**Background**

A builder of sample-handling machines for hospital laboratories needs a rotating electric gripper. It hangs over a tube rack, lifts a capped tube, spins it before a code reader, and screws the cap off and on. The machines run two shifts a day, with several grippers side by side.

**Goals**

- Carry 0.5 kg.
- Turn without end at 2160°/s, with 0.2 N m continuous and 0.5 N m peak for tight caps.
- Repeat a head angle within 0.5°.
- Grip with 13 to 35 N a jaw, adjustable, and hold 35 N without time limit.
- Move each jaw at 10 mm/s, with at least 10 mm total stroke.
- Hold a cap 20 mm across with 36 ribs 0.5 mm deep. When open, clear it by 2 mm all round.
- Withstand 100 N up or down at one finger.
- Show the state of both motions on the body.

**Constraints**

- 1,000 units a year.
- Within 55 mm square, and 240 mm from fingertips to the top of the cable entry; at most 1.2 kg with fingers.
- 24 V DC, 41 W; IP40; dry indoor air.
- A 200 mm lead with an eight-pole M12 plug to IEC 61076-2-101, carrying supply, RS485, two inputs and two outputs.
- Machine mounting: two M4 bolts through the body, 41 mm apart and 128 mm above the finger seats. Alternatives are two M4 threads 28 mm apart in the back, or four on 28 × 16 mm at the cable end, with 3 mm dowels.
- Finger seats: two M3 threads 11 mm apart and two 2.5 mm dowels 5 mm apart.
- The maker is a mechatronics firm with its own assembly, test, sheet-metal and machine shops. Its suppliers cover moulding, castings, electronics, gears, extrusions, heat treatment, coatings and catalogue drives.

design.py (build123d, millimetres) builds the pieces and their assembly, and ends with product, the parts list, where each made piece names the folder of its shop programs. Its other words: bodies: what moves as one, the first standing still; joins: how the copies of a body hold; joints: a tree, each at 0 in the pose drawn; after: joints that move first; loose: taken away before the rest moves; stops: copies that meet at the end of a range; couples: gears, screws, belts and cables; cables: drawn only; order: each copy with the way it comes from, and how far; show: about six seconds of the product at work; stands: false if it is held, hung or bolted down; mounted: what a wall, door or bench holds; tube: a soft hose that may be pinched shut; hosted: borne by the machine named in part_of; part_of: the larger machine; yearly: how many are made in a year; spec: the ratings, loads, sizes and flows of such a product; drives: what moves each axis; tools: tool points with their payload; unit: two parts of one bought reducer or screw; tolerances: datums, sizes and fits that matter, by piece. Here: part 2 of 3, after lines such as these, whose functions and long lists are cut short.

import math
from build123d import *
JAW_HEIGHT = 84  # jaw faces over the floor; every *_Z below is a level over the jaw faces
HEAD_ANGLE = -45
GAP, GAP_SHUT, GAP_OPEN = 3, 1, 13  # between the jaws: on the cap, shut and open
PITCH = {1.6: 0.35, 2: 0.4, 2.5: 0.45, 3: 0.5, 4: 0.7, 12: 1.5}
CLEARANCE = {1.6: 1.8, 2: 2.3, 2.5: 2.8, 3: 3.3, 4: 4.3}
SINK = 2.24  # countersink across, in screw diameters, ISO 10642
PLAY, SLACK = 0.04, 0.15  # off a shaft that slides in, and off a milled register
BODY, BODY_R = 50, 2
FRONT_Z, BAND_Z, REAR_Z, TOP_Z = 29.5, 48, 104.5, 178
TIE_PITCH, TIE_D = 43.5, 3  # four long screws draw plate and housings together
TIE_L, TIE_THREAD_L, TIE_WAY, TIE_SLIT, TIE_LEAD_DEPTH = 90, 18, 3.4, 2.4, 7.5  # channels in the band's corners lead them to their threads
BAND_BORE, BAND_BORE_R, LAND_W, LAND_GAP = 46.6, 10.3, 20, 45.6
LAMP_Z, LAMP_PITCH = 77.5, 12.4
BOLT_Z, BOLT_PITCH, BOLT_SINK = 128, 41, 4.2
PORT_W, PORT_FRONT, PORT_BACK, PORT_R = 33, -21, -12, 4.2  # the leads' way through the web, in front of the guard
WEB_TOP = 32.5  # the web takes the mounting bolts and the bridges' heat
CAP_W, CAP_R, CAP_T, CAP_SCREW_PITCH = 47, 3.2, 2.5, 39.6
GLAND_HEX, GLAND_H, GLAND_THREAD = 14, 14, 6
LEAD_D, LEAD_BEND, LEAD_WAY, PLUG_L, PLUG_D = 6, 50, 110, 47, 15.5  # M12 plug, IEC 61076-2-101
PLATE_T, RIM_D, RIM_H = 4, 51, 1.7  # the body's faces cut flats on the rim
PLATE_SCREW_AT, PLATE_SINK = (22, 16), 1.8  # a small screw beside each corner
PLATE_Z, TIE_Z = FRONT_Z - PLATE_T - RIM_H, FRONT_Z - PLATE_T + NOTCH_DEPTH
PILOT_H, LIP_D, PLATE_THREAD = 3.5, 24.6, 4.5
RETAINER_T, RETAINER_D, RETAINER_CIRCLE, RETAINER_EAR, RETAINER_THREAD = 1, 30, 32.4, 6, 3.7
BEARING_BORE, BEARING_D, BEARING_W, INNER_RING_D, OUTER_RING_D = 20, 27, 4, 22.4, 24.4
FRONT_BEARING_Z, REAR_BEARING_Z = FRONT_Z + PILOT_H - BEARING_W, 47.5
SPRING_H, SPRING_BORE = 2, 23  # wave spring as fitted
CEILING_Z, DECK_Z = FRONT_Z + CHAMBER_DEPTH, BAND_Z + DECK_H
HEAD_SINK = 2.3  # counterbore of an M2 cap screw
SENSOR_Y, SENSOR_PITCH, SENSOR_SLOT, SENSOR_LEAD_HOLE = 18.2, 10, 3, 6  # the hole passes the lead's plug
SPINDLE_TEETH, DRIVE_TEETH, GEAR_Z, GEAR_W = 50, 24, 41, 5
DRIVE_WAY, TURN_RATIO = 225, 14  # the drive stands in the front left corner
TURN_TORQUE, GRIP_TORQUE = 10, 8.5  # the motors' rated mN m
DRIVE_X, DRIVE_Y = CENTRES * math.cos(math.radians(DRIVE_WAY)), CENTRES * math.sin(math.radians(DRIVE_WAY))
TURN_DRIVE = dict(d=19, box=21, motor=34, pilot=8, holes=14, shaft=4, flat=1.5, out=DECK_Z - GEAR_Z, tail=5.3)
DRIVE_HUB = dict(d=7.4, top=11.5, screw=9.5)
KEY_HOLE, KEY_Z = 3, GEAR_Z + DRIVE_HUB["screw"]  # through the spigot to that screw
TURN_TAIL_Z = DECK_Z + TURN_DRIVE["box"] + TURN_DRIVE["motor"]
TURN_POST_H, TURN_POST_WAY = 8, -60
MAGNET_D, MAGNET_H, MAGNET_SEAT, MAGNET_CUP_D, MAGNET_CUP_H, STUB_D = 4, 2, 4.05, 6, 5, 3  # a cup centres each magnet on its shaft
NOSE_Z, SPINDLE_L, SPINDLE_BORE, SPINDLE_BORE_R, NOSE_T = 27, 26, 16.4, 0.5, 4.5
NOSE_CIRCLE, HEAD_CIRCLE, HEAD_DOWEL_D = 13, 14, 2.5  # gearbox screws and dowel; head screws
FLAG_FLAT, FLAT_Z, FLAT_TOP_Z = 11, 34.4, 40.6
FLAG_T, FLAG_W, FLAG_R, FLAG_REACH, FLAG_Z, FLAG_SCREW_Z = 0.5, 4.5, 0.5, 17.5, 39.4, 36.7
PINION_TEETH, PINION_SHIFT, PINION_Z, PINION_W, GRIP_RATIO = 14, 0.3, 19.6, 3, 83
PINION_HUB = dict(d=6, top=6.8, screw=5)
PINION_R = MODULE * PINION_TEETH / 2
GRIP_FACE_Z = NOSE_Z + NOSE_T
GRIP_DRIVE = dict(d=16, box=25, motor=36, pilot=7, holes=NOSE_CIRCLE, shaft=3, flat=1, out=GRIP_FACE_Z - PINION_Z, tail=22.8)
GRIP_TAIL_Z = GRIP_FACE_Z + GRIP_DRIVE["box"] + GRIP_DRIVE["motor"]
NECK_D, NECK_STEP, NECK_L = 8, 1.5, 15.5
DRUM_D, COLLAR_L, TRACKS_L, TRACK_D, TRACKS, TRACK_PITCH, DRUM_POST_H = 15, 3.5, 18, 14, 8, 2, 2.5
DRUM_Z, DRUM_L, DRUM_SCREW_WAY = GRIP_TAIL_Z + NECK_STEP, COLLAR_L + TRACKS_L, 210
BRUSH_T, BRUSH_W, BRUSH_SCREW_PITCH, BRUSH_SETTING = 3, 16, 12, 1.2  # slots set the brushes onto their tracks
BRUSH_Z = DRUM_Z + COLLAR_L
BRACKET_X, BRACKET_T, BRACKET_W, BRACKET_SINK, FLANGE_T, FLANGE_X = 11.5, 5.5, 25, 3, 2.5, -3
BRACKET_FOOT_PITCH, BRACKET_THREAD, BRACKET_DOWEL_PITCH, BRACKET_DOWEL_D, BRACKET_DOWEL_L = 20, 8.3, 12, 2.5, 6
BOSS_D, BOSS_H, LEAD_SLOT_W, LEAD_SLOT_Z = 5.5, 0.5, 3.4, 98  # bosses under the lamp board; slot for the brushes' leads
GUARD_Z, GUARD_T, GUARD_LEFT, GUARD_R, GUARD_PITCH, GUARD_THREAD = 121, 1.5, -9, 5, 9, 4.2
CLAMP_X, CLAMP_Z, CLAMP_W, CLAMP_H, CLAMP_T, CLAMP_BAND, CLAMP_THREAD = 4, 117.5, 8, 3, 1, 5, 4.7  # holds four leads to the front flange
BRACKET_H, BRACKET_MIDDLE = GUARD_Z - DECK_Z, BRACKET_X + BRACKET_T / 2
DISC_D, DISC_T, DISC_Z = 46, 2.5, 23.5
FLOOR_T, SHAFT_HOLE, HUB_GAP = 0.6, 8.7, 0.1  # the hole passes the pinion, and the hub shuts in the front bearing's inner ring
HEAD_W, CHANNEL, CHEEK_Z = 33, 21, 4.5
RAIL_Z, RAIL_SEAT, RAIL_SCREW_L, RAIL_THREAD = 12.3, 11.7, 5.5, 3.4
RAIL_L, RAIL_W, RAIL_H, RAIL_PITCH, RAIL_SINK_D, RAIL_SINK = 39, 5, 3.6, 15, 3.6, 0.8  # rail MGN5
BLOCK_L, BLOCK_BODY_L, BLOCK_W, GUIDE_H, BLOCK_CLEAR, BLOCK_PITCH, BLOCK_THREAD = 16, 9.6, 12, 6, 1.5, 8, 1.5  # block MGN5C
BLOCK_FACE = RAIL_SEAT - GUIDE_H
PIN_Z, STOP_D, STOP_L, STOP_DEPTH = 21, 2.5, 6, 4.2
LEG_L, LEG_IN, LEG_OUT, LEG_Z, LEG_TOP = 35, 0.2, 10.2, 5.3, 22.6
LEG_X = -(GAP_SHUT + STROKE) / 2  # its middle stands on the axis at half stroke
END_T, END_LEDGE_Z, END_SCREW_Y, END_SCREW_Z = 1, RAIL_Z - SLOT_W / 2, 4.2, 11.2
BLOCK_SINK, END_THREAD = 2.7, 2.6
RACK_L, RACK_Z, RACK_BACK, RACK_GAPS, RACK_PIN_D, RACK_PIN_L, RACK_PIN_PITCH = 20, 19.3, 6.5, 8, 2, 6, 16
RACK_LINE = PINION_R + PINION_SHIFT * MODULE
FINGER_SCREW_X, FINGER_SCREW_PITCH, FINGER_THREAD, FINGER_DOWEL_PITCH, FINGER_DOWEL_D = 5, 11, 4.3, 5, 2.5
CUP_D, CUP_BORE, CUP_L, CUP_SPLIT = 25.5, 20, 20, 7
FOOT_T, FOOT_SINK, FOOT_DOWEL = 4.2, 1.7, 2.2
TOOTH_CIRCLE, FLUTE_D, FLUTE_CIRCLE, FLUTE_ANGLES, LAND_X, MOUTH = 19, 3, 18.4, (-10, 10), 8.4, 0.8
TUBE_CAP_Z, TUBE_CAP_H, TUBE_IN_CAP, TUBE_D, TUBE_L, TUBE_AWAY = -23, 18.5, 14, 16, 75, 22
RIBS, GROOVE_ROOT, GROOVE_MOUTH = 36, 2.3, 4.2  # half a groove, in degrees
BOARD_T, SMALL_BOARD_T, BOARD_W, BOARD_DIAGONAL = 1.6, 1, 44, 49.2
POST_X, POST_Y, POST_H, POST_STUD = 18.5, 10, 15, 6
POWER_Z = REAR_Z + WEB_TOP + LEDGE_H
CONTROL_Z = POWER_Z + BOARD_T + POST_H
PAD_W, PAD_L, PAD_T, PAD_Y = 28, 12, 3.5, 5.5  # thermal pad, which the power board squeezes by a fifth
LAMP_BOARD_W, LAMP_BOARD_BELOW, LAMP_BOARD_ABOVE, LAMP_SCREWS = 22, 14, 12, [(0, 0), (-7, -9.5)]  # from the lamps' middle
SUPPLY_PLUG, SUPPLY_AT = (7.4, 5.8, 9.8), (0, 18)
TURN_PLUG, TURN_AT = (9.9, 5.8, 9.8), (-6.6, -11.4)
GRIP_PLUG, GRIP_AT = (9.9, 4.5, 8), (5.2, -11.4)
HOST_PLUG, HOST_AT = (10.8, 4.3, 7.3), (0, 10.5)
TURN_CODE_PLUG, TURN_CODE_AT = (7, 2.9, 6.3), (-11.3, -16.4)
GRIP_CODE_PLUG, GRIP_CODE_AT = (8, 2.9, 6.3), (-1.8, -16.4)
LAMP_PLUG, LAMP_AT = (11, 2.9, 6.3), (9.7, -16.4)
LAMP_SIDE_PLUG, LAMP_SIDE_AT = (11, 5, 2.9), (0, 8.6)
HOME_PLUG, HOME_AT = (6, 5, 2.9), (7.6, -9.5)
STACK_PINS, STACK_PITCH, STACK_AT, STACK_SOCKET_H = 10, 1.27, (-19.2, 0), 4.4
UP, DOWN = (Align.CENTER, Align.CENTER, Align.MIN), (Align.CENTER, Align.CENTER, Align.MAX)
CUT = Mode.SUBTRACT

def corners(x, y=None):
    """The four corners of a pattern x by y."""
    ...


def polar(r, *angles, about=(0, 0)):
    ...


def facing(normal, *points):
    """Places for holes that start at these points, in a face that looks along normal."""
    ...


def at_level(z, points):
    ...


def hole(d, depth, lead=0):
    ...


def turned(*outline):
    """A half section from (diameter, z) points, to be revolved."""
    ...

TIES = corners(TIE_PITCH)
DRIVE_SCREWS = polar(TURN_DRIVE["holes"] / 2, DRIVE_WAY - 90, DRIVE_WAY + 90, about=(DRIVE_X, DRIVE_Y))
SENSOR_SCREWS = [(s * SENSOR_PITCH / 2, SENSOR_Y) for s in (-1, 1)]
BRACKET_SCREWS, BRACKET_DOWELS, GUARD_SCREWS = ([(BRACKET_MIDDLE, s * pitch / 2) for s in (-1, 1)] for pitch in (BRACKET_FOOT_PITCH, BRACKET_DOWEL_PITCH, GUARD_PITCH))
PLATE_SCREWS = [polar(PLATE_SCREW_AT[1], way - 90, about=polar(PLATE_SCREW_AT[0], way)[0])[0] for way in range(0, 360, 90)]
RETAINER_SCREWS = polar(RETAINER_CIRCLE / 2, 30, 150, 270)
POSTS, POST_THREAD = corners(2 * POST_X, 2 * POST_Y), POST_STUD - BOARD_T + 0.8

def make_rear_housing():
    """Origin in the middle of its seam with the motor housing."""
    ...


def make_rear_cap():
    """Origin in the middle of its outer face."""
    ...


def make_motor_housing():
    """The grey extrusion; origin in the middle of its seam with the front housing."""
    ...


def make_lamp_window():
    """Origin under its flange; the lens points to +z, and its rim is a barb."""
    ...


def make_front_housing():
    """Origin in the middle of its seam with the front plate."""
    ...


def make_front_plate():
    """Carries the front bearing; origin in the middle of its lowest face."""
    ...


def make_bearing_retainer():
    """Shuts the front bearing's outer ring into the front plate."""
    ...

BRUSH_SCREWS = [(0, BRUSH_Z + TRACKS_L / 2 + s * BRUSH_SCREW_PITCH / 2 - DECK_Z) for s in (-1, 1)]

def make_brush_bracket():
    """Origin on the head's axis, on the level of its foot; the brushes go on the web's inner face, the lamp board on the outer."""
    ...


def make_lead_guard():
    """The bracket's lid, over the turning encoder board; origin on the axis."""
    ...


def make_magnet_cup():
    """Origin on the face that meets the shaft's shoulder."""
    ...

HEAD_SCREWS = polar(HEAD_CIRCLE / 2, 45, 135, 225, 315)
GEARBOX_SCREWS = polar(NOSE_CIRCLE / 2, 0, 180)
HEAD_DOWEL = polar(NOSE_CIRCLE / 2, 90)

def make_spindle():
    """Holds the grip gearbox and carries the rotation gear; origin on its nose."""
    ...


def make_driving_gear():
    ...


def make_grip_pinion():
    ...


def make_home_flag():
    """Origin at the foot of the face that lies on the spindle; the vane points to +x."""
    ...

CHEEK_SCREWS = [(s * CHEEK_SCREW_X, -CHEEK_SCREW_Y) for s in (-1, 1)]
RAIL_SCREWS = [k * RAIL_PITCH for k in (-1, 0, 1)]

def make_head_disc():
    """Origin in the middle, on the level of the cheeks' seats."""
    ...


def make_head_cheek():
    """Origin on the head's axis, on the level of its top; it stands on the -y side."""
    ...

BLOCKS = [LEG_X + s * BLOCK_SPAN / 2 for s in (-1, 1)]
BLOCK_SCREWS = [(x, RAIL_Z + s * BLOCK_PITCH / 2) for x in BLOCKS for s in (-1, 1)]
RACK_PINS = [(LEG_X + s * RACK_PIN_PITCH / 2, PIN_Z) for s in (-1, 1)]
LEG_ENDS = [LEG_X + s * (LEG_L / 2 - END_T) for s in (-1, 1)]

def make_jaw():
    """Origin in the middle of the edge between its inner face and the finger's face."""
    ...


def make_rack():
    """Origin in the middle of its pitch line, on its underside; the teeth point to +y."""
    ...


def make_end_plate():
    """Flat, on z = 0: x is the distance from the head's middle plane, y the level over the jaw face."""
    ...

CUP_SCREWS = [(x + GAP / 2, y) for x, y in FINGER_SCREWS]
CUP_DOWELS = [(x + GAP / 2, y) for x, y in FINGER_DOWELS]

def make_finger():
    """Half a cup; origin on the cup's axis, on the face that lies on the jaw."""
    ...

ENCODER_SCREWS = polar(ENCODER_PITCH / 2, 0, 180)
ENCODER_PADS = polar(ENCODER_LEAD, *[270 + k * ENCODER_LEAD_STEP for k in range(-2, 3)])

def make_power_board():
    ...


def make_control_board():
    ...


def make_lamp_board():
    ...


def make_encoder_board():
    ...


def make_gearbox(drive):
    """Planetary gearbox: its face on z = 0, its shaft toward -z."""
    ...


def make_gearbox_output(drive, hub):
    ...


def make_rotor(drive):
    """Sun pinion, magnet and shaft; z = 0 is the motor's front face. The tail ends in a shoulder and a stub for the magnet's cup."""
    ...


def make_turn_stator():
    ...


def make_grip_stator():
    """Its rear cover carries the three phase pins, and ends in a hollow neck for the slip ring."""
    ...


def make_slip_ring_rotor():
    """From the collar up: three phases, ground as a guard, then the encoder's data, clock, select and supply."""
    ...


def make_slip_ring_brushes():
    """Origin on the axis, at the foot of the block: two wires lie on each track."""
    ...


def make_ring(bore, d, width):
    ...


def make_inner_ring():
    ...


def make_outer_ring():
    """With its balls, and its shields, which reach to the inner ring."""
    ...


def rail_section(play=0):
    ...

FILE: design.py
def make_rail():
    with BuildPart() as part:
        extrude(rail_section(), RAIL_L / 2, both=True)
        with Locations(*[(x, 0, RAIL_H) for x in RAIL_SCREWS]):
            hole(2.4, RAIL_H)
            hole(RAIL_SINK_D, RAIL_SINK)
    return part.part


def make_rail_block():
    with BuildPart() as part:
        with Locations((0, 0, GUIDE_H)):
            Box(BLOCK_BODY_L, BLOCK_W, GUIDE_H - BLOCK_CLEAR, align=DOWN)
        with Locations((0, 0, BLOCK_CLEAR)):
            Box(BLOCK_L, BLOCK_W - 0.4, GUIDE_H - BLOCK_CLEAR - 0.2, align=UP)  # end caps and wipers
        extrude(rail_section(0.015), BLOCK_L, both=True, mode=CUT)
        with Locations(*[(0, s * BLOCK_PITCH / 2, GUIDE_H) for s in (-1, 1)]):
            hole(2, BLOCK_THREAD)
            hole(2 - PITCH[2], BLOCK_THREAD + 0.6)
    return part.part


def make_home_sensor():
    """Slotted photo-interrupter, hanging from z = 0; its slot opens toward -y."""
    slot = FLAG_Z + FLAG_T / 2 - CEILING_Z
    with BuildPart() as part:
        with Locations((0, -0.6, 0)):
            Box(4.4, 6.6, SENSOR_SLOT / 2 + 1.8 - slot, align=DOWN)
        with BuildSketch():
            SlotOverall(SENSOR_PITCH + 5, SENSOR_LEAD_HOLE + 0.4)
        extrude(amount=-1.5)
        with Locations((0, 0.2, slot)):
            Box(5, 5, SENSOR_SLOT, align=(Align.CENTER, Align.MAX, Align.CENTER), mode=CUT)
        with Locations(*[(x, 0) for x, _ in SENSOR_SCREWS]):
            hole(CLEARANCE[2], 1.5)
    return part.part


def make_lead_clamp():
    """Origin under its screw, on the face that lies on the bracket; the bridge stands toward -y."""
    middle = CLAMP_X - BRACKET_MIDDLE
    with BuildPart() as part:
        with BuildSketch() as side:
            with Locations((middle, 0)):
                Rectangle(CLAMP_W + 2 * CLAMP_T, CLAMP_H + CLAMP_T, align=(Align.CENTER, Align.MAX))
                Rectangle(CLAMP_BAND / 2 - middle, CLAMP_T, align=(Align.MIN, Align.MAX))
                Rectangle(CLAMP_W, CLAMP_H, align=(Align.CENTER, Align.MAX), mode=CUT)
            fillet(side.vertices().group_by(Axis.Y)[0], CLAMP_T)
        extrude(amount=CLAMP_BAND / 2, both=True)
        with facing((0, -1, 0), (0, -CLAMP_T, 0)):
            hole(CLEARANCE[2], CLAMP_T)
    return part.part


def make_gland():
    """Metal gland with an M12 x 1.5 thread, EN 60423."""
    with BuildPart() as part:
        with BuildSketch():
            RegularPolygon(GLAND_HEX / 2, 6, major_radius=False)
        extrude(amount=2.5)
        with BuildSketch(Plane.XY.offset(4.5)):
            RegularPolygon(GLAND_HEX / 2, 6, major_radius=False)
        extrude(amount=5.5)
        revolve(turned((0, -GLAND_THREAD), (12, -GLAND_THREAD), (12, 4.5), (13.6, 4.5), (13.6, 11), (12.4, 13), (10, GLAND_H), (0, GLAND_H)), Axis.Z)
        Cylinder(LEAD_D / 2 + 0.05, 3 * GLAND_H, mode=CUT)
    return part.part


def make_lead_plug():
    """Overmoulded M12 plug; the lead enters at z = 0."""
    with BuildPart() as part:
        revolve(turned((0, 0), (13, 0), (13, 3.5), (11, 4.5), (11, 10), (12.5, 15), (PLUG_D, 22), (PLUG_D, 29), (14, 33.5), (11, 33.5), (11, 35),
                       (PLUG_D, 35), (PLUG_D, 44), (14, 45.5), (10, 45.5), (10, PLUG_L), (0, PLUG_L)), Axis.Z)
        with Locations((0, 0, 35)):
            with PolarLocations(PLUG_D / 2, 18):
                Cylinder(0.5, 11, align=UP, mode=CUT)
        with Locations(*at_level(PLUG_L, [(0, 0), *polar(2.75, *range(0, 315, 45))])):
            hole(0.9, 5)
    return part.part


def make_plug(length, width, height):
    """A keyed crimp plug in its socket, standing on z = 0."""
    with BuildPart() as part:
        Box(length, width, 0.7 * height, align=UP)
        Box(length - 1, width - 0.8, height, align=UP)
        with Locations((0, -width / 2, 0.3 * height)):
            Box(1.2, 0.6, height, align=UP, mode=CUT)
    return part.part


def make_strip(length, width, height):
    with BuildPart() as part:
        Box(length, width, height, align=UP)
    return part.part


def make_standoff():
    """Hexagon above z = 0, stud down."""
    with BuildPart() as part:
        with BuildSketch():
            RegularPolygon(2.25, 6, major_radius=False)
        extrude(amount=POST_H)
        Cylinder(1.25, POST_STUD, align=DOWN)
        with Locations((0, 0, POST_H)):
            hole(2.5, POST_STUD)
    return part.part


def make_pin(d, length):
    with BuildPart() as part:
        Cylinder(d / 2, length, align=UP)
        chamfer(part.edges().filter_by(GeomType.CIRCLE), min(d / 10, 0.2))
    return part.part


def make_spring_pin():
    with BuildPart() as part:
        add(make_pin(RACK_PIN_D + PLAY, RACK_PIN_L))
        Cylinder(RACK_PIN_D / 4, RACK_PIN_L, align=UP, mode=CUT)
    return part.part


def make_screw(kind, d, length):
    """The face that bears on the work, or the top of a countersunk head, is z = 0, the shank points to -z."""
    tip = [(0, -length), (0.78 * d, -length), (d, 0.11 * d - length)]
    if kind == "ISO4762":
        across, high = {1.6: 3, 2: 3.8, 2.5: 4.5, 3: 5.5, 4: 7}[d], d
        head = [(d, 0), (across, 0), (across, 0.9 * d), (across - 0.17 * d, d)]
    elif kind == "ISO10642":
        high, head = 0, [(d, (1 - SINK) * d / 2), (SINK * d, 0)]
    else:
        across, high = {("ISO7045", 1.6): (3.2, 1.3), ("ISO7045", 2.5): (5, 2.1), ("ISO7380", 3): (5.7, 1.65), ("JIS B 1111", 2): (3, 0.6)}[kind, d]
        head = [(d, 0), (across, 0), (across, (0.15 if kind == "ISO7380" else 0.4) * high), (0.82 * across, 0.7 * high), (0.55 * across, high)]
    with BuildPart() as part:
        revolve(turned(*tip, *head, (0, high)), Axis.Z)
        with BuildSketch(Plane.XY.offset(high)):
            if kind in ("ISO7045", "JIS B 1111"):
                Rectangle(across / 2, d / 4)
                Rectangle(d / 4, across / 2)
            else:
                RegularPolygon((0.38 if kind == "ISO4762" else 0.32) * d, 6, major_radius=False)
        extrude(amount=-min(0.45 * d, high or d), mode=CUT)
    return part.part


def make_set_screw(length):
    """M2, ISO 4026; its socket is in the face z = 0, its tip toward -z."""
    with BuildPart() as part:
        revolve(turned((0, -length), (1.5, -length), (2, 0.25 - length), (2, 0), (0, 0)), Axis.Z)
        with BuildSketch():
            RegularPolygon(0.45, 6, major_radius=False)
        extrude(amount=-0.39 * length, mode=CUT)
    return part.part


def make_tube_cap():
    with BuildPart() as part:
        revolve(turned((TUBE_D, 0), (CUP_BORE, 0), (CUP_BORE, TUBE_CAP_H - 1), (CUP_BORE - 2, TUBE_CAP_H), (11, TUBE_CAP_H),
                       (11, TUBE_IN_CAP + 1.5), (0, TUBE_IN_CAP + 1.5), (0, TUBE_IN_CAP), (TUBE_D, TUBE_IN_CAP)), Axis.Z)
        with BuildSketch():
            with PolarLocations(0, RIBS):
                Polygon(*polar(TOOTH_CIRCLE / 2, GROOVE_ROOT, -GROOVE_ROOT), *polar(CUP_BORE / 2 + PLAY, -GROOVE_MOUTH, GROOVE_MOUTH), align=None)
        extrude(amount=TUBE_CAP_H, mode=CUT)
    return part.part


def make_tube():
    """Its mouth on z = 0."""
    with BuildPart() as part:
        for d, mode in ((TUBE_D, Mode.ADD), (TUBE_D - 2, CUT)):
            Cylinder(d / 2, TUBE_L - TUBE_D / 2, align=DOWN, mode=mode)
            with Locations((0, 0, TUBE_D / 2 - TUBE_L)):
                Sphere(d / 2, mode=mode)
    return part.part


# ================================================================ places
FRAME = Pos(Z=JAW_HEIGHT)
HEAD = FRAME * Rot(Z=HEAD_ANGLE)
SIDES = [HEAD, HEAD * Rot(Z=180)]
JAWS = [side * Pos(X=GAP / 2) for side in SIDES]
DRIVE = FRAME * Pos(DRIVE_X, DRIVE_Y) * Rot(Z=DRIVE_WAY + 90)
FLIP, TO_X, TO_Y = Rot(X=180), Rot(Y=90), Rot(X=-90)
LAMP_BOARD = FRAME * Location(Plane((BRACKET_X + BRACKET_T + BOSS_H, 0, LAMP_Z), x_dir=(0, 1, 0), z_dir=(1, 0, 0)))
# The chips look down at the magnets; the leads leave toward the right.
ENCODERS = [DRIVE * Pos(Z=TURN_TAIL_Z + TURN_POST_H + SMALL_BOARD_T) * Rot(Z=TURN_POST_WAY) * FLIP, HEAD * Pos(Z=DRUM_Z + DRUM_L + DRUM_POST_H + SMALL_BOARD_T) * FLIP]
MAGNETS = [DRIVE * Pos(Z=TURN_TAIL_Z + TURN_DRIVE["tail"]), HEAD * Pos(Z=GRIP_TAIL_Z + GRIP_DRIVE["tail"])]
DRIVE_MESH = Rot(Z=180 - DRIVE_WAY + (DRIVE_WAY - HEAD_ANGLE - 270) * SPINDLE_TEETH / DRIVE_TEETH)  # its set screw faces the front
PINION_MESH = Rot(Z=math.degrees((GAP / 2 + LEG_X) / PINION_R))
GEAR_SCREW = DRIVE * DRIVE_MESH * Pos(TURN_DRIVE["flat"] - PLAY / 2, 0, KEY_Z) * TO_X
PINION_SCREW = HEAD * PINION_MESH * Pos(GRIP_DRIVE["flat"] - PLAY / 2, 0, PINION_Z + PINION_HUB["screw"]) * TO_X
DRUM_SCREW = HEAD * Rot(Z=DRUM_SCREW_WAY) * Pos((NECK_D - PLAY) / 2, 0, DRUM_Z + COLLAR_L / 2) * TO_X
CLAMP = FRAME * Pos(BRACKET_MIDDLE, -BRACKET_W / 2, CLAMP_Z)
LEAD_END = polar(2 * LEAD_BEND, LEAD_WAY)[0]


def point(place, x=0, y=0, z=0):
    return [round(v, 3) for v in (place * Pos(x, y, z)).position]


def way(place, x, y, z):
    return [round(b - a, 3) for a, b in zip(point(place), point(place, x, y, z))]


if __name__ == "__main__":
    m2x4, m2x5, m16x3 = make_screw("ISO4762", 2, 4), make_screw("ISO4762", 2, 5), make_screw("ISO7045", 1.6, 3)
    inner, outer, window = make_inner_ring(), make_outer_ring(), make_lamp_window()
    cheek, jaw, rack, end_plate, finger = make_head_cheek(), make_jaw(), make_rack(), make_end_plate(), make_finger()
    stack = STACK_PINS * STACK_PITCH
    assembly = Compound(children=[
        FRAME * Pos(Z=REAR_Z) * make_rear_housing(),  # Rear housing-1
        FRAME * Pos(Z=TOP_Z) * make_rear_cap(),  # Rear cap-1
        FRAME * Pos(Z=BAND_Z) * make_motor_housing(),  # Motor housing-1
        *[FRAME * Pos(LAND_GAP / 2, s * LAMP_PITCH / 2, LAMP_Z) * TO_X * window for s in (-1, 1)],  # Lamp window
        FRAME * Pos(Z=FRONT_Z) * make_front_housing(),  # Front housing-1
        FRAME * Pos(Z=PLATE_Z) * make_front_plate(),  # Front plate-1
        *[FRAME * Pos(x, y, FRONT_Z - PLATE_T + PLATE_SINK) * FLIP * make_screw("ISO4762", 1.6, 6) for x, y in PLATE_SCREWS],  # Plate screw, thread lock
        *[FRAME * Pos(x, y, TIE_Z) * FLIP * make_screw("ISO4762", TIE_D, TIE_L) for x, y in TIES],  # Tie screw, thread lock
        *[FRAME * Pos(s * BOLT_PITCH / 2, BOLT_SINK - BODY / 2, BOLT_Z) * Rot(X=90) * make_screw("ISO4762", 4, 55) for s in (-1, 1)],  # Mounting bolt
        *[FRAME * Pos(x, y, TOP_Z) * make_screw("ISO10642", 2.5, 8) for x, y in corners(CAP_SCREW_PITCH)],  # Cap screw, thread lock
        FRAME * Pos(Z=TOP_Z) * make_gland(),  # Cable gland-1
        FRAME * Pos(*LEAD_END, TOP_Z + GLAND_H) * FLIP * make_lead_plug(),  # Lead plug-1

        *[HEAD * Pos(Z=z) * inner for z in (FRONT_BEARING_Z, REAR_BEARING_Z)],  # Bearing inner ring
        *[FRAME * Pos(Z=z) * outer for z in (FRONT_BEARING_Z, REAR_BEARING_Z)],  # Bearing outer ring
        FRAME * Pos(Z=FRONT_Z + PILOT_H) * make_bearing_retainer(),  # Bearing retainer-1
        *[FRAME * Pos(x, y, FRONT_Z + PILOT_H + RETAINER_T) * m2x4 for x, y in RETAINER_SCREWS],  # Retainer screw, thread lock
        FRAME * Pos(Z=REAR_BEARING_Z + BEARING_W) * make_ring(SPRING_BORE, BEARING_D - 0.3, SPRING_H),  # Wave spring-1
        DRIVE * Pos(Z=DECK_Z) * make_gearbox(TURN_DRIVE),  # Rotation gearbox-1
        DRIVE * Pos(Z=DECK_Z) * DRIVE_MESH * make_gearbox_output(TURN_DRIVE, DRIVE_HUB),  # Rotation gearbox output-1
        DRIVE * Pos(Z=DECK_Z + TURN_DRIVE["box"]) * Rot(Z=TURN_POST_WAY) * make_turn_stator(),  # Rotation motor stator-1
        DRIVE * Pos(Z=DECK_Z + TURN_DRIVE["box"]) * make_rotor(TURN_DRIVE),  # Rotation motor rotor-1
        DRIVE * Pos(Z=GEAR_Z) * DRIVE_MESH * make_driving_gear(),  # Driving gear-1
        GEAR_SCREW * Pos(Z=2) * make_set_screw(2),  # Gear screw, thread lock-1
        *[FRAME * Pos(x, y, CEILING_Z + HEAD_SINK) * FLIP * make_screw("ISO4762", 2, 8) for x, y in DRIVE_SCREWS],  # Drive screw, thread lock
        FRAME * Pos(0, SENSOR_Y, CEILING_Z) * make_home_sensor(),  # Home sensor-1
        *[FRAME * Pos(x, y, CEILING_Z - 1.5) * FLIP * m2x5 for x, y in SENSOR_SCREWS],  # Sensor screw, thread lock
        FRAME * Pos(Z=DECK_Z) * make_brush_bracket(),  # Brush bracket-1
        *[FRAME * Pos(x, y, DECK_Z - BRACKET_DOWEL_L / 2) * make_pin(BRACKET_DOWEL_D, BRACKET_DOWEL_L) for x, y in BRACKET_DOWELS],  # Bracket dowel
        *[FRAME * Pos(x, y, CEILING_Z) * FLIP * make_screw("ISO4762", 2.5, 16) for x, y in BRACKET_SCREWS],  # Bracket screw, thread lock
        FRAME * Pos(Z=BRUSH_Z) * make_slip_ring_brushes(),  # Slip ring brushes-1
        *[FRAME * Pos(BRACKET_X + BRACKET_T - BRACKET_SINK, y, DECK_Z + z) * TO_X * m2x5 for y, z in BRUSH_SCREWS],  # Brush screw, thread lock
        FRAME * Pos(Z=GUARD_Z) * make_lead_guard(),  # Lead guard-1
        *[FRAME * Pos(x, y, GUARD_Z + GUARD_T) * m2x5 for x, y in GUARD_SCREWS],  # Guard screw, thread lock
        CLAMP * make_lead_clamp(),  # Lead clamp-1
        CLAMP * Pos(Y=-CLAMP_T) * Rot(X=90) * m2x5,  # Clamp screw, thread lock-1

        HEAD * Pos(Z=NOSE_Z) * make_spindle(),  # Spindle-1
        HEAD * Pos(FLAG_FLAT, 0, FLAT_Z) * make_home_flag(),  # Home flag-1
        HEAD * Pos(FLAG_FLAT + FLAG_T, 0, FLAG_SCREW_Z) * TO_X * m16x3,  # Flag screw, thread lock-1
        HEAD * Pos(Z=GRIP_FACE_Z) * make_gearbox(GRIP_DRIVE),  # Grip gearbox-1
        HEAD * Pos(Z=GRIP_FACE_Z) * PINION_MESH * make_gearbox_output(GRIP_DRIVE, PINION_HUB),  # Grip gearbox output-1
        HEAD * Pos(Z=GRIP_FACE_Z + GRIP_DRIVE["box"]) * make_grip_stator(),  # Grip motor stator-1
        HEAD * Pos(Z=GRIP_FACE_Z + GRIP_DRIVE["box"]) * make_rotor(GRIP_DRIVE),  # Grip motor rotor-1
        HEAD * Pos(Z=PINION_Z) * PINION_MESH * make_grip_pinion(),  # Grip pinion-1
        PINION_SCREW * Pos(Z=2) * make_set_screw(2),  # Pinion screw, thread lock-1
        *[HEAD * Pos(x, y, NOSE_Z + HEAD_SINK) * FLIP * m2x5 for x, y in GEARBOX_SCREWS],  # Gearbox screw, thread lock
        HEAD * Pos(Z=DRUM_Z) * make_slip_ring_rotor(),  # Slip ring rotor-1
        DRUM_SCREW * Pos(Z=3) * make_set_screw(3),  # Drum screw, thread lock-1
        *[place * Pos(Z=-MAGNET_CUP_H) * make_magnet_cup() for place in MAGNETS],  # Magnet cup
        *[place * Pos(Z=-MAGNET_H) * make_pin(MAGNET_D, MAGNET_H) for place in MAGNETS],  # Encoder magnet
        *[place * make_encoder_board() for place in ENCODERS],  # Encoder board
        *[place * Pos(x, y) * FLIP * m16x3 for place in ENCODERS for x, y in ENCODER_SCREWS],  # Encoder screw, thread lock

        HEAD * Pos(Z=DISC_Z) * make_head_disc(),  # Head disc-1
        HEAD * Pos(*HEAD_DOWEL[0], NOSE_Z - 3) * make_pin(HEAD_DOWEL_D, 6),  # Head dowel-1
        *[HEAD * Pos(x, y, DISC_Z - FLOOR_T) * FLIP * make_screw("ISO10642", 2, 8) for x, y in HEAD_SCREWS],  # Head screw, thread lock
        *[side * Pos(Z=DISC_Z) * cheek for side in SIDES],  # Head cheek
        *[side * Pos(x, y, CHEEK_Z + HEAD_SINK) * FLIP * make_screw("ISO4762", 2, 20) for side in SIDES for x, y in CHEEK_SCREWS],  # Cheek screw, thread lock
        *[side * Pos(0, -CHANNEL / 2 - STOP_DEPTH, PIN_Z) * TO_Y * make_pin(STOP_D, STOP_L) for side in SIDES],  # Stop pin
        *[side * Pos(0, -RAIL_SEAT, RAIL_Z) * TO_Y * make_rail() for side in SIDES],  # Guide rail
        *[side * Pos(x, RAIL_H - RAIL_SINK - RAIL_SEAT, RAIL_Z) * TO_Y * make_screw("JIS B 1111", 2, RAIL_SCREW_L) for side in SIDES for x in RAIL_SCREWS],  # Rail screw, thread lock
        *[place * Pos(x, -RAIL_SEAT, RAIL_Z) * TO_Y * make_rail_block() for place in JAWS for x in BLOCKS],  # Guide block
        *[place * jaw for place in JAWS],  # Jaw
        *[place * Pos(x, -LEG_IN - BLOCK_SINK, z) * TO_Y * m2x4 for place in JAWS for x, z in BLOCK_SCREWS],  # Block screw, thread lock
        *[place * Pos(LEG_X, -RACK_LINE, RACK_Z) * rack for place in JAWS],  # Rack
        *[place * Pos(x, -RACK_BACK - RACK_PIN_L / 2, z) * TO_Y * make_spring_pin() for place in JAWS for x, z in RACK_PINS],  # Rack pin
        *[place * Location(Plane((x, 0, 0), x_dir=(0, -1, 0), z_dir=(-1, 0, 0))) * end_plate for place in JAWS for x in (LEG_ENDS[0], LEG_ENDS[1] + END_T)],  # End plate
        *[place * Pos(x + s * END_T, -END_SCREW_Y, END_SCREW_Z) * Rot(Y=s * 90) * m16x3 for place in JAWS for s, x in zip((-1, 1), LEG_ENDS)],  # End screw, thread lock
        *[side * finger for side in SIDES],  # Finger
        *[side * Pos(x, y, 0.2 - FOOT_DOWEL) * make_pin(FINGER_DOWEL_D, 5) for side in SIDES for x, y in CUP_DOWELS],  # Finger dowel
        *[side * Pos(x, y, FOOT_SINK - FOOT_T) * FLIP * make_screw("ISO7380", 3, 6) for side in SIDES for x, y in CUP_SCREWS],  # Finger screw, thread lock
        HEAD * Pos(Z=TUBE_CAP_Z) * make_tube_cap(),  # Tube cap-1
        HEAD * Pos(Z=TUBE_CAP_Z + TUBE_IN_CAP) * make_tube(),  # Sample tube-1

        LAMP_BOARD * make_lamp_board(),  # Lamp board-1
        *[LAMP_BOARD * Pos(x, y, SMALL_BOARD_T) * m2x5 for x, y in LAMP_SCREWS],  # Lamp board screw, thread lock
        LAMP_BOARD * Pos(*LAMP_SIDE_AT, SMALL_BOARD_T) * make_plug(*LAMP_SIDE_PLUG),  # Lamp board connector-1
        LAMP_BOARD * Pos(*HOME_AT, SMALL_BOARD_T) * Rot(Z=-90) * make_plug(*HOME_PLUG),  # Home connector-1
        FRAME * Pos(0, PAD_Y, REAR_Z + WEB_TOP) * make_strip(PAD_W, PAD_L, PAD_T),  # Thermal pad-1
        FRAME * Pos(Z=POWER_Z) * make_power_board(),  # Power board-1
        FRAME * Pos(*SUPPLY_AT, POWER_Z + BOARD_T) * make_plug(*SUPPLY_PLUG),  # Supply connector-1
        FRAME * Pos(*TURN_AT, POWER_Z + BOARD_T) * make_plug(*TURN_PLUG),  # Rotation phase connector-1
        FRAME * Pos(*GRIP_AT, POWER_Z + BOARD_T) * make_plug(*GRIP_PLUG),  # Grip phase connector-1
        FRAME * Pos(*STACK_AT, POWER_Z + BOARD_T) * make_strip(3.4, stack, POST_H - STACK_SOCKET_H),  # Stacking header-1
        FRAME * Pos(Z=CONTROL_Z) * make_control_board(),  # Control board-1
        FRAME * Pos(*STACK_AT, CONTROL_Z) * FLIP * make_strip(3, stack, STACK_SOCKET_H),  # Stacking socket-1
        FRAME * Pos(*HOST_AT, CONTROL_Z + BOARD_T) * make_plug(*HOST_PLUG),  # Host connector-1
        FRAME * Pos(*TURN_CODE_AT, CONTROL_Z + BOARD_T) * make_plug(*TURN_CODE_PLUG),  # Rotation signal connector-1
        FRAME * Pos(*GRIP_CODE_AT, CONTROL_Z + BOARD_T) * make_plug(*GRIP_CODE_PLUG),  # Grip signal connector-1
        FRAME * Pos(*LAMP_AT, CONTROL_Z + BOARD_T) * make_plug(*LAMP_PLUG),  # Lamp connector-1
        *[FRAME * Pos(x, y, POWER_Z + BOARD_T) * make_standoff() for x, y in POSTS],  # Standoff, thread lock
        *[FRAME * Pos(x, y, CONTROL_Z + BOARD_T) * make_screw("ISO7045", 2.5, 6) for x, y in POSTS],  # Board screw, thread lock
    ])


# ================================================================ product
def copies(name, *numbers):
    return [f"{name}-{n}" for n in numbers or (1,)]


def locked(name, *numbers):
    return copies(name + ", thread lock", *numbers)

def made(name, material, finish, **more):
    return {name: {"folder": name.lower().replace(" ", "_"), "material": material, "finish": finish, **more}}


def thread(d, start, end, male=False):
    return {"male": male, "d": d, "pitch": PITCH[d], "from": list(start), "to": list(end)}


def unit(name, grams, finish, material="steel", **more):
    return {"bought": name, "grams": grams, "finish": finish, "material": material, **more}


def connector(name, grams):
    return unit(name, grams, "white plastic", "PA6")


def face_threads(drive):
    return [thread(2, (x, y, 0), (x, y, 4)) for x, y in polar(drive["holes"] / 2, 0, 180)]


def post_threads(z):
    return [thread(1.6, (x, y, z), (x, y, z - 3)) for x, y in ENCODER_SCREWS]


def put(names, place, x, y, z, travel):
    return {"put": names, "from": way(place, x, y, z), "travel": travel}


def lead(d, colours, body, place, *stations):
    """Cores side by side, one of each colour, through (points, direction) stations; points(k) is where the core k from the middle passes."""
    return [{"d": d, "finish": colour + " rubber", "through": [[body, point(place, *points(k - (len(colours) - 1) / 2)), way(place, *along)] for points, along in stations]}
            for k, colour in enumerate(colours)]


def row(x, y, z, dx=0, dy=0, dz=0):
    return lambda k: (x + k * dx, y + k * dy, z + k * dz)


def clamped(x, off, pitch):
    """Up through the lead clamp, about x from its middle and off from the flange."""
    return [(row(CLAMP_X + x, -BRACKET_W / 2 - off, CLAMP_Z + s * (CLAMP_BAND / 2 + 0.5), pitch), UPWARD) for s in (-1, 1)]


def plugged(x, y, top, front, poles):
    """Up through the port and past the boards' front edge, then over and down into a plug; the bow lets the plug lift off its socket."""
    return [(row(x, PORT_FRONT + 2.5, REAR_Z + WEB_TOP - 3, poles), UPWARD), (row(x, front, POWER_Z + 4, poles), UPWARD), (row(x, front, top, poles), UPWARD),
            (row(x, (front + y) / 2, top + (y - front) / 2, poles), BACKWARD), (row(x, y, top, poles), DOWNWARD)]


def encoder_pads(board):
    return lambda k: point(FRAME.inverse() * board, *ENCODER_PADS[int(k) + 2])


def bore(at, size="H7"):
    return {"at": list(at), "size": size, "position": 0.02, "ra": 0.8}


def held(at, place=0.02):
    return {"at": list(at), "place": place}


def jaw_copies(n):
    two = (2 * n - 1, 2 * n)
    return (copies("Jaw", n) + copies("Guide block", *two) + copies("Rack", n) + copies("Finger", n) + copies("Rack pin", *two) + copies("End plate", *two)
            + copies("Finger dowel", *two) + locked("Block screw", *range(4 * n - 3, 4 * n + 1)) + locked("End screw", *two) + locked("Finger screw", *two))


def cheek_group(n):
    side, two, three = SIDES[n - 1], (2 * n - 1, 2 * n), range(3 * n - 2, 3 * n + 1)
    ends = [s * (RAIL_L - BLOCK_L) / 2 for s in (-1, 1)]
    parked = [(ends[1] - BLOCK_L, ends[1]), ends, (ends[0], ends[0] + BLOCK_L)]  # the blocks uncover each rail screw in turn
    return [
        {"group": f"jaw {n}", "steps": [
            {"put": copies("Jaw", n)},
            put(copies("Rack", n), side, 0, 0, 1, 10),
            put(copies("Rack pin", *two), side, 0, -1, 0, 10),
            *[put(names, side, s, 0, 0, 10) for s, k in zip((-1, 1), two) for names in (copies("End plate", k), locked("End screw", k))],
            put(copies("Finger dowel", *two), side, 0, 0, -1, 10)]},
        {"group": f"guide {n}", "steps": [{"put": copies("Guide rail", n) + copies("Guide block", two[0])}, put(copies("Guide block", two[1]), side, 1, 0, 0, 30)]},
        {"group": f"cheek {n}", "steps": [
            {"put": copies("Head cheek", n)},
            put(copies("Stop pin", n), side, 0, 1, 0, 10),
            put([f"@guide {n}"], side, 0, 1, 0, 10),
            *[{**put(locked("Rail screw", k), side, 0, 1, 0, 12), "aside": {f"Guide block-{b}": way(side, to - x - GAP / 2, 0, 0) for b, x, to in zip(two, BLOCKS, places)}}
              for k, places in zip(three, parked)],
            put([f"@jaw {n}"], side, 0, 1, 0, 15),
            put(locked("Block screw", *range(4 * n - 3, 4 * n + 1)), side, 0, 1, 0, 20)]},
    ]


def above(names, travel):
    return put(names, FRAME, 0, 0, 1, travel)


def below(names, travel):
    return put(names, FRAME, 0, 0, -1, travel)


ALU, BLACK, ALL = "aluminium 6061-T6", "#1d1f21 anodised aluminium", (1, 2, 3, 4)
TURN_NAME = f"brushless servo motor 19 mm 24 V 20 W {TURN_TORQUE} mNm with planetary gearbox {TURN_RATIO}:1"
GRIP_NAME = f"brushless servo motor 16 mm 24 V 12 W {GRIP_TORQUE} mNm with planetary gearbox {GRIP_RATIO}:1"
SLIP_NAME, RAIL_NAME = "slip ring, 8 tracks 2 A, separate brush block", "miniature ball guide with two blocks MGN5C, black chrome"
BEARING_NAME = "ball bearing 6704 ZZ C3 20x27x4"
UPWARD, DOWNWARD, FORWARD, BACKWARD, AXIS = (0, 0, 1), (0, 0, -1), (0, -1, 0), (0, 1, 0), [0, 0, 1]
PHASE_FRONT, CODE_FRONT = -18.6, -21.2  # where the leads rise in the bay
PHASE_TOP, CODE_TOP = POWER_Z + BOARD_T, CONTROL_Z + BOARD_T + TURN_CODE_PLUG[2]
JAW_RANGE = [(GAP_SHUT - GAP) / 2, (GAP_OPEN - GAP) / 2]
LAMP_LEAD_X, LAMP_LEAD_Z = BRACKET_X + BRACKET_T + BOSS_H + SMALL_BOARD_T + LAMP_SIDE_PLUG[2] / 2, 94.5
GLAND_FOOT, BRUSH_X, FLANGE_Y = TOP_Z - GLAND_THREAD, BRACKET_X - LEAD_SLOT_W / 2, -BRACKET_W / 2
PHASES, SIGNALS = ["yellow", "green", "blue"], ["white", "brown", "green", "yellow", "grey", "blue", "orange"]
ENCODER_CORES = ["black", *SIGNALS[:3], "red"]

product = {
    "name": "Rotating electric lab gripper",
    "yearly": 1000,
    "pieces": {
        **made("Rear housing", ALU, BLACK),
        **made("Rear cap", ALU, BLACK),
        **made("Motor housing", "aluminium 6063-T6", "#4a5054 anodised aluminium"),
        **made("Front housing", ALU, BLACK),
        **made("Front plate", ALU, BLACK),
        **made("Bearing retainer", "stainless steel 304", "stainless steel"),
        **made("Lamp window", "PC", "clear green"),
        **made("Brush bracket", ALU, "anodised aluminium"),
        **made("Lead guard", "acetal (POM)", "white plastic"),
        **made("Spindle", "case-hardening steel 16MnCr5", "steel"),
        **made("Driving gear", "case-hardening steel 16MnCr5", "steel"),
        **made("Grip pinion", "case-hardening steel 16MnCr5", "steel"),
        **made("Magnet cup", "brass C360", "brass"),
        **made("Home flag", "stainless steel 304", "stainless steel"),
        **made("Head disc", ALU, BLACK),
        **made("Head cheek", ALU, BLACK),
        **made("Jaw", "alloy steel 42CrMo4", "blackened steel"),
        **made("Rack", "case-hardening steel 16MnCr5", "steel"),
        **made("End plate", "steel DC01", "blackened steel"),
        **made("Finger", "stainless steel 303", "stainless steel"),
        **made("Power board", "FR4", "green plastic"),
        **made("Control board", "FR4", "green plastic"),
        **made("Lamp board", "FR4", "green plastic"),
        **made("Encoder board", "FR4", "green plastic"),
        # Both gear motors are ordered with their long tail shafts and special rear covers.
        "Rotation motor stator": unit(TURN_NAME, 36, "blackened steel", threads=post_threads(TURN_DRIVE["motor"] + TURN_POST_H)),
        "Rotation motor rotor": unit(TURN_NAME, 12, "steel"),
        "Rotation gearbox": unit(TURN_NAME, 22, "steel", threads=face_threads(TURN_DRIVE)),
        "Rotation gearbox output": unit(TURN_NAME, 11, "steel"),
        "Grip motor stator": unit(GRIP_NAME, 26, "blackened steel"),
        "Grip motor rotor": unit(GRIP_NAME, 9, "steel"),
        "Grip gearbox": unit(GRIP_NAME, 18, "steel", threads=face_threads(GRIP_DRIVE)),
        "Grip gearbox output": unit(GRIP_NAME, 9, "steel"),
        "Bearing inner ring": unit(BEARING_NAME, 2.4, "steel"),
        "Bearing outer ring": unit(BEARING_NAME, 3.5, "steel"),
        "Wave spring": unit(f"crest-to-crest wave spring for a 27 mm bearing, 3 turns 0.3 thick, free height 3.3, 30 N at {SPRING_H}", 1, "steel", "spring steel"),
        "Guide rail": unit(RAIL_NAME, 5, "blackened steel"),
        "Guide block": unit(RAIL_NAME, 3.8, "blackened steel", threads=[thread(2, (0, s * BLOCK_PITCH / 2, GUIDE_H), (0, s * BLOCK_PITCH / 2, GUIDE_H - BLOCK_THREAD)) for s in (-1, 1)]),
        "Slip ring rotor": unit(SLIP_NAME, 6, "brass", "brass",
                                threads=[*post_threads(DRUM_L + DRUM_POST_H), thread(2, *[(*polar(d / 2, DRUM_SCREW_WAY)[0], COLLAR_L / 2) for d in (DRUM_D, NECK_D)])]),
        "Slip ring brushes": unit(SLIP_NAME, 2, "brass", "brass", threads=[thread(2, (BRACKET_X, y, z + DECK_Z - BRUSH_Z), (BRACKET_X - BRUSH_T, y, z + DECK_Z - BRUSH_Z)) for y, z in BRUSH_SCREWS]),
        "Home sensor": unit("slotted optical home sensor 3.3 V with lead", 0.8, "black plastic", "PA6"),
        "Lead clamp": unit(f"nylon flat cable clamp {CLAMP_W} x {CLAMP_H}, screw mount", 0.2, "white plastic", "PA6"),
        "Encoder magnet": {"bought": f"MAGNET {MAGNET_D}x{MAGNET_H}"},  # magnetised across its diameter
        "Thermal pad": unit(f"soft thermal pad {PAD_W} x {PAD_L} x {PAD_T}, 3 W/mK", 3, "grey rubber", "silicone"),
        "Cable gland": unit("cable gland M12x1.5, nickel-plated brass", 11, "nickel", "brass", threads=[thread(12, (0, 0, 0), (0, 0, -GLAND_THREAD), True)]),
        "Lead plug": unit("M12 plug, 8 poles, moulded on a 200 mm lead", 24, "black plastic", "TPU"),
        "Supply connector": connector("JST XH plug and socket, 2 poles 3 A", 0.6),
        "Rotation phase connector": connector("JST XH plug and socket, 3 poles 3 A", 0.8),
        "Grip phase connector": connector("JST PH plug and socket, 4 poles 2 A", 0.5),
        "Host connector": connector("JST GH plug and socket, 6 poles 1 A", 0.4),
        "Rotation signal connector": connector("JST SH plug and socket, 5 poles 1 A", 0.2),
        "Grip signal connector": connector("JST SH plug and socket, 6 poles 1 A", 0.2),
        "Lamp connector": connector("JST SH plug and socket, 9 poles 1 A", 0.3),
        "Lamp board connector": connector("JST SH plug and side-entry socket, 9 poles 1 A", 0.3),
        "Home connector": connector("JST SH plug and side-entry socket, 4 poles 1 A", 0.2),
        "Stacking header": unit("stacking pin header 2 x 10, 1.27 pitch", 0.6, "black plastic", "PA6"),
        "Stacking socket": unit("pin socket 2 x 10, 1.27 pitch", 0.4, "black plastic", "PA6"),
        "Standoff, thread lock": unit(f"hexagon standoff M2.5 x {POST_H}, male and female", 0.7, "aluminium", "aluminium",
                                      threads=[thread(2.5, (0, 0, 0), (0, 0, -POST_STUD), True), thread(2.5, (0, 0, POST_H), (0, 0, POST_H - POST_STUD))]),
        # The head is that of ISO 4762, whose table ends short of this length; it is a catalogue size for long motors and gearboxes.
        "Tie screw, thread lock": unit(f"extra-long socket cap screw M{TIE_D} x {TIE_L}, A2", 5.5, "stainless steel", threads=[thread(TIE_D, (0, 0, -TIE_L), (0, 0, TIE_THREAD_L - TIE_L), True)]),
        "Plate screw, thread lock": {"bought": "ISO4762 M1.6x6", "finish": "blackened steel"},
        **{name + " screw, thread lock": {"bought": "ISO4026 M2x2"} for name in ("Gear", "Pinion")},
        "Drum screw, thread lock": {"bought": "ISO4026 M2x3"},
        "Mounting bolt": {"bought": "ISO4762 M4x55", "finish": "stainless steel", "hosted": True},
        "Cap screw, thread lock": {"bought": "ISO10642 M2.5x8", "finish": "stainless steel"},
        "Cheek screw, thread lock": {"bought": "ISO4762 M2x20", "finish": "blackened steel"},
        "Head screw, thread lock": {"bought": "ISO10642 M2x8"},
        "Drive screw, thread lock": {"bought": "ISO4762 M2x8"},
        "Bracket screw, thread lock": {"bought": "ISO4762 M2.5x16"},
        "Board screw, thread lock": {"bought": "ISO7045 M2.5x6"},
        "Finger screw, thread lock": {"bought": "ISO7380 M3x6", "finish": "stainless steel"},
        "Rail screw, thread lock": unit(f"precision pan head screw M2x{RAIL_SCREW_L}, JIS B 1111 no. 0", 0.14, "blackened steel", threads=[thread(2, (0, 0, 0), (0, 0, -RAIL_SCREW_L), True)]),
        **{name + " screw, thread lock": {"bought": "ISO4762 M2x5"} for name in ("Gearbox", "Sensor", "Brush", "Lamp board", "Guard", "Clamp")},
        **{name + " screw, thread lock": {"bought": "ISO4762 M2x4", "finish": "blackened steel"} for name in ("Retainer", "Block")},
        **{name + " screw, thread lock": {"bought": "ISO7045 M1.6x3", "finish": "stainless steel"} for name in ("End", "Flag", "Encoder")},
        "Head dowel": {"bought": f"ISO2338 {HEAD_DOWEL_D}x6"},
        "Bracket dowel": {"bought": f"ISO2338 {BRACKET_DOWEL_D}x{BRACKET_DOWEL_L}"},
        "Stop pin": {"bought": f"ISO2338 {STOP_D}x{STOP_L}"},
        "Rack pin": unit(f"coiled spring pin {RACK_PIN_D} x {RACK_PIN_L}, ISO 8750", 0.1, "blackened steel", "spring steel"),
        "Finger dowel": {"bought": f"ISO2338 {FINGER_DOWEL_D}x5"},
        "Tube cap": unit("cap of a sample tube", 2, "#c4151c plastic", "PP", prop=True),
        "Sample tube": unit("sample tube 16 x 75", 4, "#e6e2de plastic", "PP", prop=True),
    },
    "bodies": {
        "body": ["Rear housing-1"],
        "head": ["Spindle-1", "Home flag-1", "Grip gearbox-1", "Grip motor stator-1", "Slip ring rotor-1", "Encoder board-2", "Head disc-1", "Head dowel-1",
                 *copies("Bearing inner ring", 1, 2), *copies("Head cheek", 1, 2), *copies("Stop pin", 1, 2), *copies("Guide rail", 1, 2),
                 *locked("Flag screw"), *locked("Drum screw"), *locked("Gearbox screw", 1, 2), *locked("Encoder screw", 3, 4), *locked("Head screw", *ALL),
                 *locked("Cheek screw", *ALL), *locked("Rail screw", *range(1, 7))],
        "near jaw": jaw_copies(1),
        "far jaw": jaw_copies(2),
        "tube": ["Tube cap-1", "Sample tube-1"],
        "pinion": ["Grip pinion-1", "Grip gearbox output-1", *locked("Pinion screw")],
        "grip rotor": ["Grip motor rotor-1", "Magnet cup-2", "Encoder magnet-2"],
        "driving gear": ["Driving gear-1", "Rotation gearbox output-1", *locked("Gear screw")],
        "rotation rotor": ["Rotation motor rotor-1", "Magnet cup-1", "Encoder magnet-1"],
    },
    "joins": [
        *[[name, "Motor housing-1", "press"] for name in copies("Lamp window", 1, 2)],
        ["Bearing inner ring-1", "Spindle-1", "press"],
        ["Head dowel-1", "Head disc-1", "press"],
        *[[name, "Front housing-1", "press"] for name in copies("Bracket dowel", 1, 2)],
        *[[f"Magnet cup-{n}", other, "glue"] for n, drive in ((1, "Rotation"), (2, "Grip")) for other in (f"{drive} motor rotor-1", f"Encoder magnet-{n}")],
        *[[f"Stop pin-{n}", f"Head cheek-{n}", "press"] for n in (1, 2)],
        *[[f"Rack pin-{k}", f"{piece}-{(k + 1) // 2}", "press"] for k in ALL for piece in ("Jaw", "Rack")],
        *[[f"Finger dowel-{k}", f"Jaw-{(k + 1) // 2}", "press"] for k in ALL],  # only a light drive fit, m6 in H7; the finger shuts them in
        ["Sample tube-1", "Tube cap-1", "press"],
        ["Thermal pad-1", "Rear housing-1", "glue"],  # it sticks by its own tack
        *[[name + "-1", "Power board-1", "solder"] for name in ("Supply connector", "Rotation phase connector", "Grip phase connector", "Stacking header")],
        *[[name + "-1", "Control board-1", "solder"] for name in ("Host connector", "Rotation signal connector", "Grip signal connector", "Lamp connector", "Stacking socket")],
        *[[name + "-1", "Lamp board-1", "solder"] for name in ("Lamp board connector", "Home connector")],
    ],
    "joints": [
        {"name": "rotation", "type": "hinge", "on": "body", "moves": "head", "at": point(FRAME, z=GEAR_Z), "axis": AXIS},
        {"name": "grip", "type": "slide", "on": "head", "moves": "near jaw", "at": point(JAWS[0], LEG_X, -BLOCK_FACE, RAIL_Z), "axis": way(SIDES[0], 1, 0, 0), "range": JAW_RANGE,
         "after": {"tube": TUBE_AWAY}},
        {"name": "far jaw", "type": "slide", "on": "head", "moves": "far jaw", "at": point(JAWS[1], LEG_X, -BLOCK_FACE, RAIL_Z), "axis": way(SIDES[1], 1, 0, 0), "range": JAW_RANGE},
        {"name": "tube", "type": "slide", "on": "head", "moves": "tube", "at": point(FRAME, z=TUBE_CAP_Z), "axis": DOWNWARD, "range": [0, TUBE_AWAY], "loose": True},
        {"name": "pinion", "type": "hinge", "on": "head", "moves": "pinion", "at": point(FRAME, z=GRIP_FACE_Z), "axis": AXIS},
        {"name": "grip rotor", "type": "hinge", "on": "head", "moves": "grip rotor", "at": point(FRAME, z=GRIP_TAIL_Z), "axis": AXIS},
        {"name": "driving gear", "type": "hinge", "on": "body", "moves": "driving gear", "at": point(DRIVE, z=DECK_Z), "axis": AXIS},
        {"name": "rotation rotor", "type": "hinge", "on": "body", "moves": "rotation rotor", "at": point(DRIVE, z=TURN_TAIL_Z), "axis": AXIS},
    ],
    "stops": [{"joint": joint, "at": end, "between": [f"Jaw-{n}", f"Stop pin-{n}"]} for n, joint in ((1, "grip"), (2, "far jaw")) for end in JAW_RANGE],
    "couples": [
        {"follows": "driving gear", "drive": "rotation", "ratio": -SPINDLE_TEETH / DRIVE_TEETH, "between": ["Driving gear-1", "Spindle-1"]},
        {"follows": "rotation rotor", "drive": "driving gear", "ratio": TURN_RATIO, "between": ["Rotation motor rotor-1", "Rotation gearbox output-1"], "unit": True},
        {"follows": "pinion", "drive": "grip", "ratio": math.degrees(1 / PINION_R), "between": ["Grip pinion-1", "Rack-1"]},
        {"follows": "far jaw", "drive": "pinion", "ratio": math.radians(PINION_R), "between": ["Rack-2", "Grip pinion-1"]},
        {"follows": "grip rotor", "drive": "pinion", "ratio": GRIP_RATIO, "between": ["Grip motor rotor-1", "Grip gearbox output-1"], "unit": True},
    ],
    "drives": [
        # Motor and gearing (29.2:1, 80 %) give 0.23 N m rated; 0.5 N m takes 21.4 mN m, which is 2.2 A at 10 mN m/A.
        # The encoders sit on the motors, so the controller ends every move in the same sense: the repeatability is one-way.
        {"joint": "rotation", "by": ["Rotation motor stator-1", "Rotation motor rotor-1"], "rated": 0.2, "peak": 0.5, "speed": 2160},
        # After the racks' losses each jaw presses with 36 N, and is set from 13 to 35 N by current.
        # Through three stages (73 %) that takes 4.9 mN m, a third of the motor's rated heat, so it may hold without end.
        {"joint": "grip", "by": ["Grip motor stator-1", "Grip motor rotor-1"], "rated": 85, "peak": 100, "speed": 10},  # peak: the gearbox's 0.35 N m
    ],
    "tools": [{"on": "Finger-1", "at": point(HEAD, CUP_BORE / 2, 0, -(CUP_L + FOOT_T) / 2), "payload_kg": 0.5}],
    # 24 V, 1.7 A rated, from the machine, whose stop circuit cuts it: lead, supply connector, fuse and diode on the power board.
    #   The controller keeps the supply's current under the 2 A of the M12's contacts; the 2 A time-lag fuse passes the 2.5 A peak at switch-on.
    #   Rotation motor, 2.2 A peak in its phases: bridge U1, read from -3.3 to 3.3 A, rotation phase connector, its own lead.
    #   Grip motor, 0.5 A peak: bridge U2, read from -0.8 to 0.8 A, grip phase connector, three tracks of the slip ring, the motor's pins.
    # 3.3 V, 0.15 A, from the step-down converter on the control board, which takes 24 V through the stacking header.
    #   The current amplifiers on the power board have a regulator of their own.
    #   Rotation encoder: rotation signal connector. Grip encoder: grip signal connector, five tracks of the slip ring, the drum's pins.
    #     Both connectors, from pin 1: red 3.3 V, green select, brown clock, white data, black ground. The grip's pin 6 stays empty.
    #   Lamps and home sensor: lamp connector, lamp board, home connector.
    #     Home connector, from pin 1: red to the beam's anode, black to its cathode, white to the collector, black to the emitter.
    # RS485, two inputs and two outputs: lead, host connector. There is no brake and no fan.
    # The cores of each inner lead are bonded side by side; none has a loop to stow.
    "cables": [
        *lead(LEAD_D, ["black"], "body", FRAME, (row(0, 0, GLAND_FOOT), UPWARD), (row(0, 0, TOP_Z + GLAND_H), UPWARD),
              (row(*polar(LEAD_BEND, LEAD_WAY)[0], TOP_Z + GLAND_H + LEAD_BEND), (*polar(1, LEAD_WAY)[0], 0)), (row(*LEAD_END, TOP_Z + GLAND_H), DOWNWARD)),
        *lead(1.4, ["black", "red"], "body", FRAME, (row(0, -1.2, GLAND_FOOT, 2), DOWNWARD), (row(0, 9, GLAND_FOOT - 6.5, 14), (0, 1, -0.3)),
              (row(*SUPPLY_AT, CONTROL_Z, 2.5), DOWNWARD), (row(*SUPPLY_AT, POWER_Z + BOARD_T + SUPPLY_PLUG[2], 2.5), DOWNWARD)),
        *lead(0.8, SIGNALS[:6], "body", FRAME, (row(0, 1, GLAND_FOOT, 0.8), DOWNWARD), (row(*HOST_AT, CONTROL_Z + BOARD_T + HOST_PLUG[2], 1.25), DOWNWARD)),
        *lead(0.7, ENCODER_CORES, "body", FRAME, (encoder_pads(ENCODERS[0]), UPWARD), *plugged(*TURN_CODE_AT, CODE_TOP, CODE_FRONT, 1)),
        *lead(1.1, PHASES, "body", FRAME, (row(*polar(TURN_DRIVE["d"] / 2, -30, about=(DRIVE_X, DRIVE_Y))[0], TURN_TAIL_Z - 8, dz=-1.2), (*polar(1, -30)[0], 0)),
              *clamped(-1.8, 0.65, 1.2), *plugged(*TURN_AT, PHASE_TOP + TURN_PLUG[2], PHASE_FRONT, 2.5)),
        *lead(1.1, PHASES, "body", FRAME, (row(BRUSH_X, -BRUSH_W / 2, BRUSH_Z + 3, dz=1.2), FORWARD), (row(BRUSH_X, FLANGE_Y - 0.5, BRUSH_Z + 3, dz=1.2), FORWARD),
              (row(CLAMP_X + 3, FLANGE_Y - 4.5, BRUSH_Z + 8.5, 0.8, dz=0.8), UPWARD),
              *clamped(1.8, 0.65, 1.2), *plugged(GRIP_AT[0] + 1, GRIP_AT[1], PHASE_TOP + GRIP_PLUG[2], PHASE_FRONT, 2)),
        *lead(0.7, ENCODER_CORES, "body", FRAME, (row(BRUSH_X, -BRUSH_W / 2, BRUSH_Z + 8, dz=0.8), FORWARD), (row(BRUSH_X, FLANGE_Y - 1.5, BRUSH_Z + 8, dz=0.8), FORWARD),
              *clamped(1, 1.7, 0.75), *plugged(GRIP_CODE_AT[0] + 0.5, GRIP_CODE_AT[1], CODE_TOP, CODE_FRONT, 1)),
        *lead(0.7, ["red", *SIGNALS, "black"], "body", FRAME, (row(LAMP_LEAD_X, 0, LAMP_Z + LAMP_SIDE_AT[1] + LAMP_SIDE_PLUG[1] / 2, dy=1), UPWARD),
              (row(LAMP_LEAD_X, FLANGE_Y + 3, LAMP_LEAD_Z, dz=0.75), FORWARD), (row(LAMP_LEAD_X - 6, FLANGE_Y - 6, LAMP_LEAD_Z, dz=0.75), (-1, 0, 0)),
              (row(CLAMP_X, FLANGE_Y - 6.5, LAMP_LEAD_Z + 10, 0.75), UPWARD), *clamped(0, 2.55, 0.75), *plugged(*LAMP_AT, CODE_TOP, CODE_FRONT, 1)),
        *lead(0.7, ["black", "white", "black", "red"], "body", FRAME, (row(0, SENSOR_Y, CEILING_Z, 0.75), UPWARD), (row(0, SENSOR_Y, DECK_Z + 2, 0.75), UPWARD),
              (row(13, SENSOR_Y, LAMP_Z + HOME_AT[1], dz=-1), (1, 0, 0)), (row(LAMP_LEAD_X, HOME_AT[0] + HOME_PLUG[1] / 2, LAMP_Z + HOME_AT[1], dz=-1), (0, -1, 0))),
    ],
    "order": [
        {"put": ["Spindle-1"]},
        put(["Home flag-1"], HEAD, 1, 0, 0, 10),
        put(locked("Flag screw"), HEAD, 1, 0, 0, 10),
        above(["Grip gearbox-1", "Grip gearbox output-1", "Grip motor stator-1", "Grip motor rotor-1"], 40),
        below(locked("Gearbox screw", 1, 2), 15),
        below(["Grip pinion-1"], 10),
        put(locked("Pinion screw"), PINION_SCREW, 0, 0, 1, 15),
        {"group": "front plate", "steps": [
            {"put": ["Front plate-1"]},
            above(["Bearing inner ring-1", "Bearing outer ring-1"], 10),
            above(["Bearing retainer-1"], 10),
            above(locked("Retainer screw", 1, 2, 3), 10)]},
        below(["@front plate"], 20),
        {"group": "head disc", "steps": [{"put": ["Head disc-1"]}, above(["Head dowel-1"], 10)]},
        below(["@head disc"], 15),
        below(locked("Head screw", *ALL), 15),
        *cheek_group(1), put(["@cheek 1"], SIDES[0], 0, -1, 0, 35),
        *cheek_group(2), put(["@cheek 2"], SIDES[1], 0, -1, 0, 35),
        below(locked("Cheek screw", *ALL), 30),
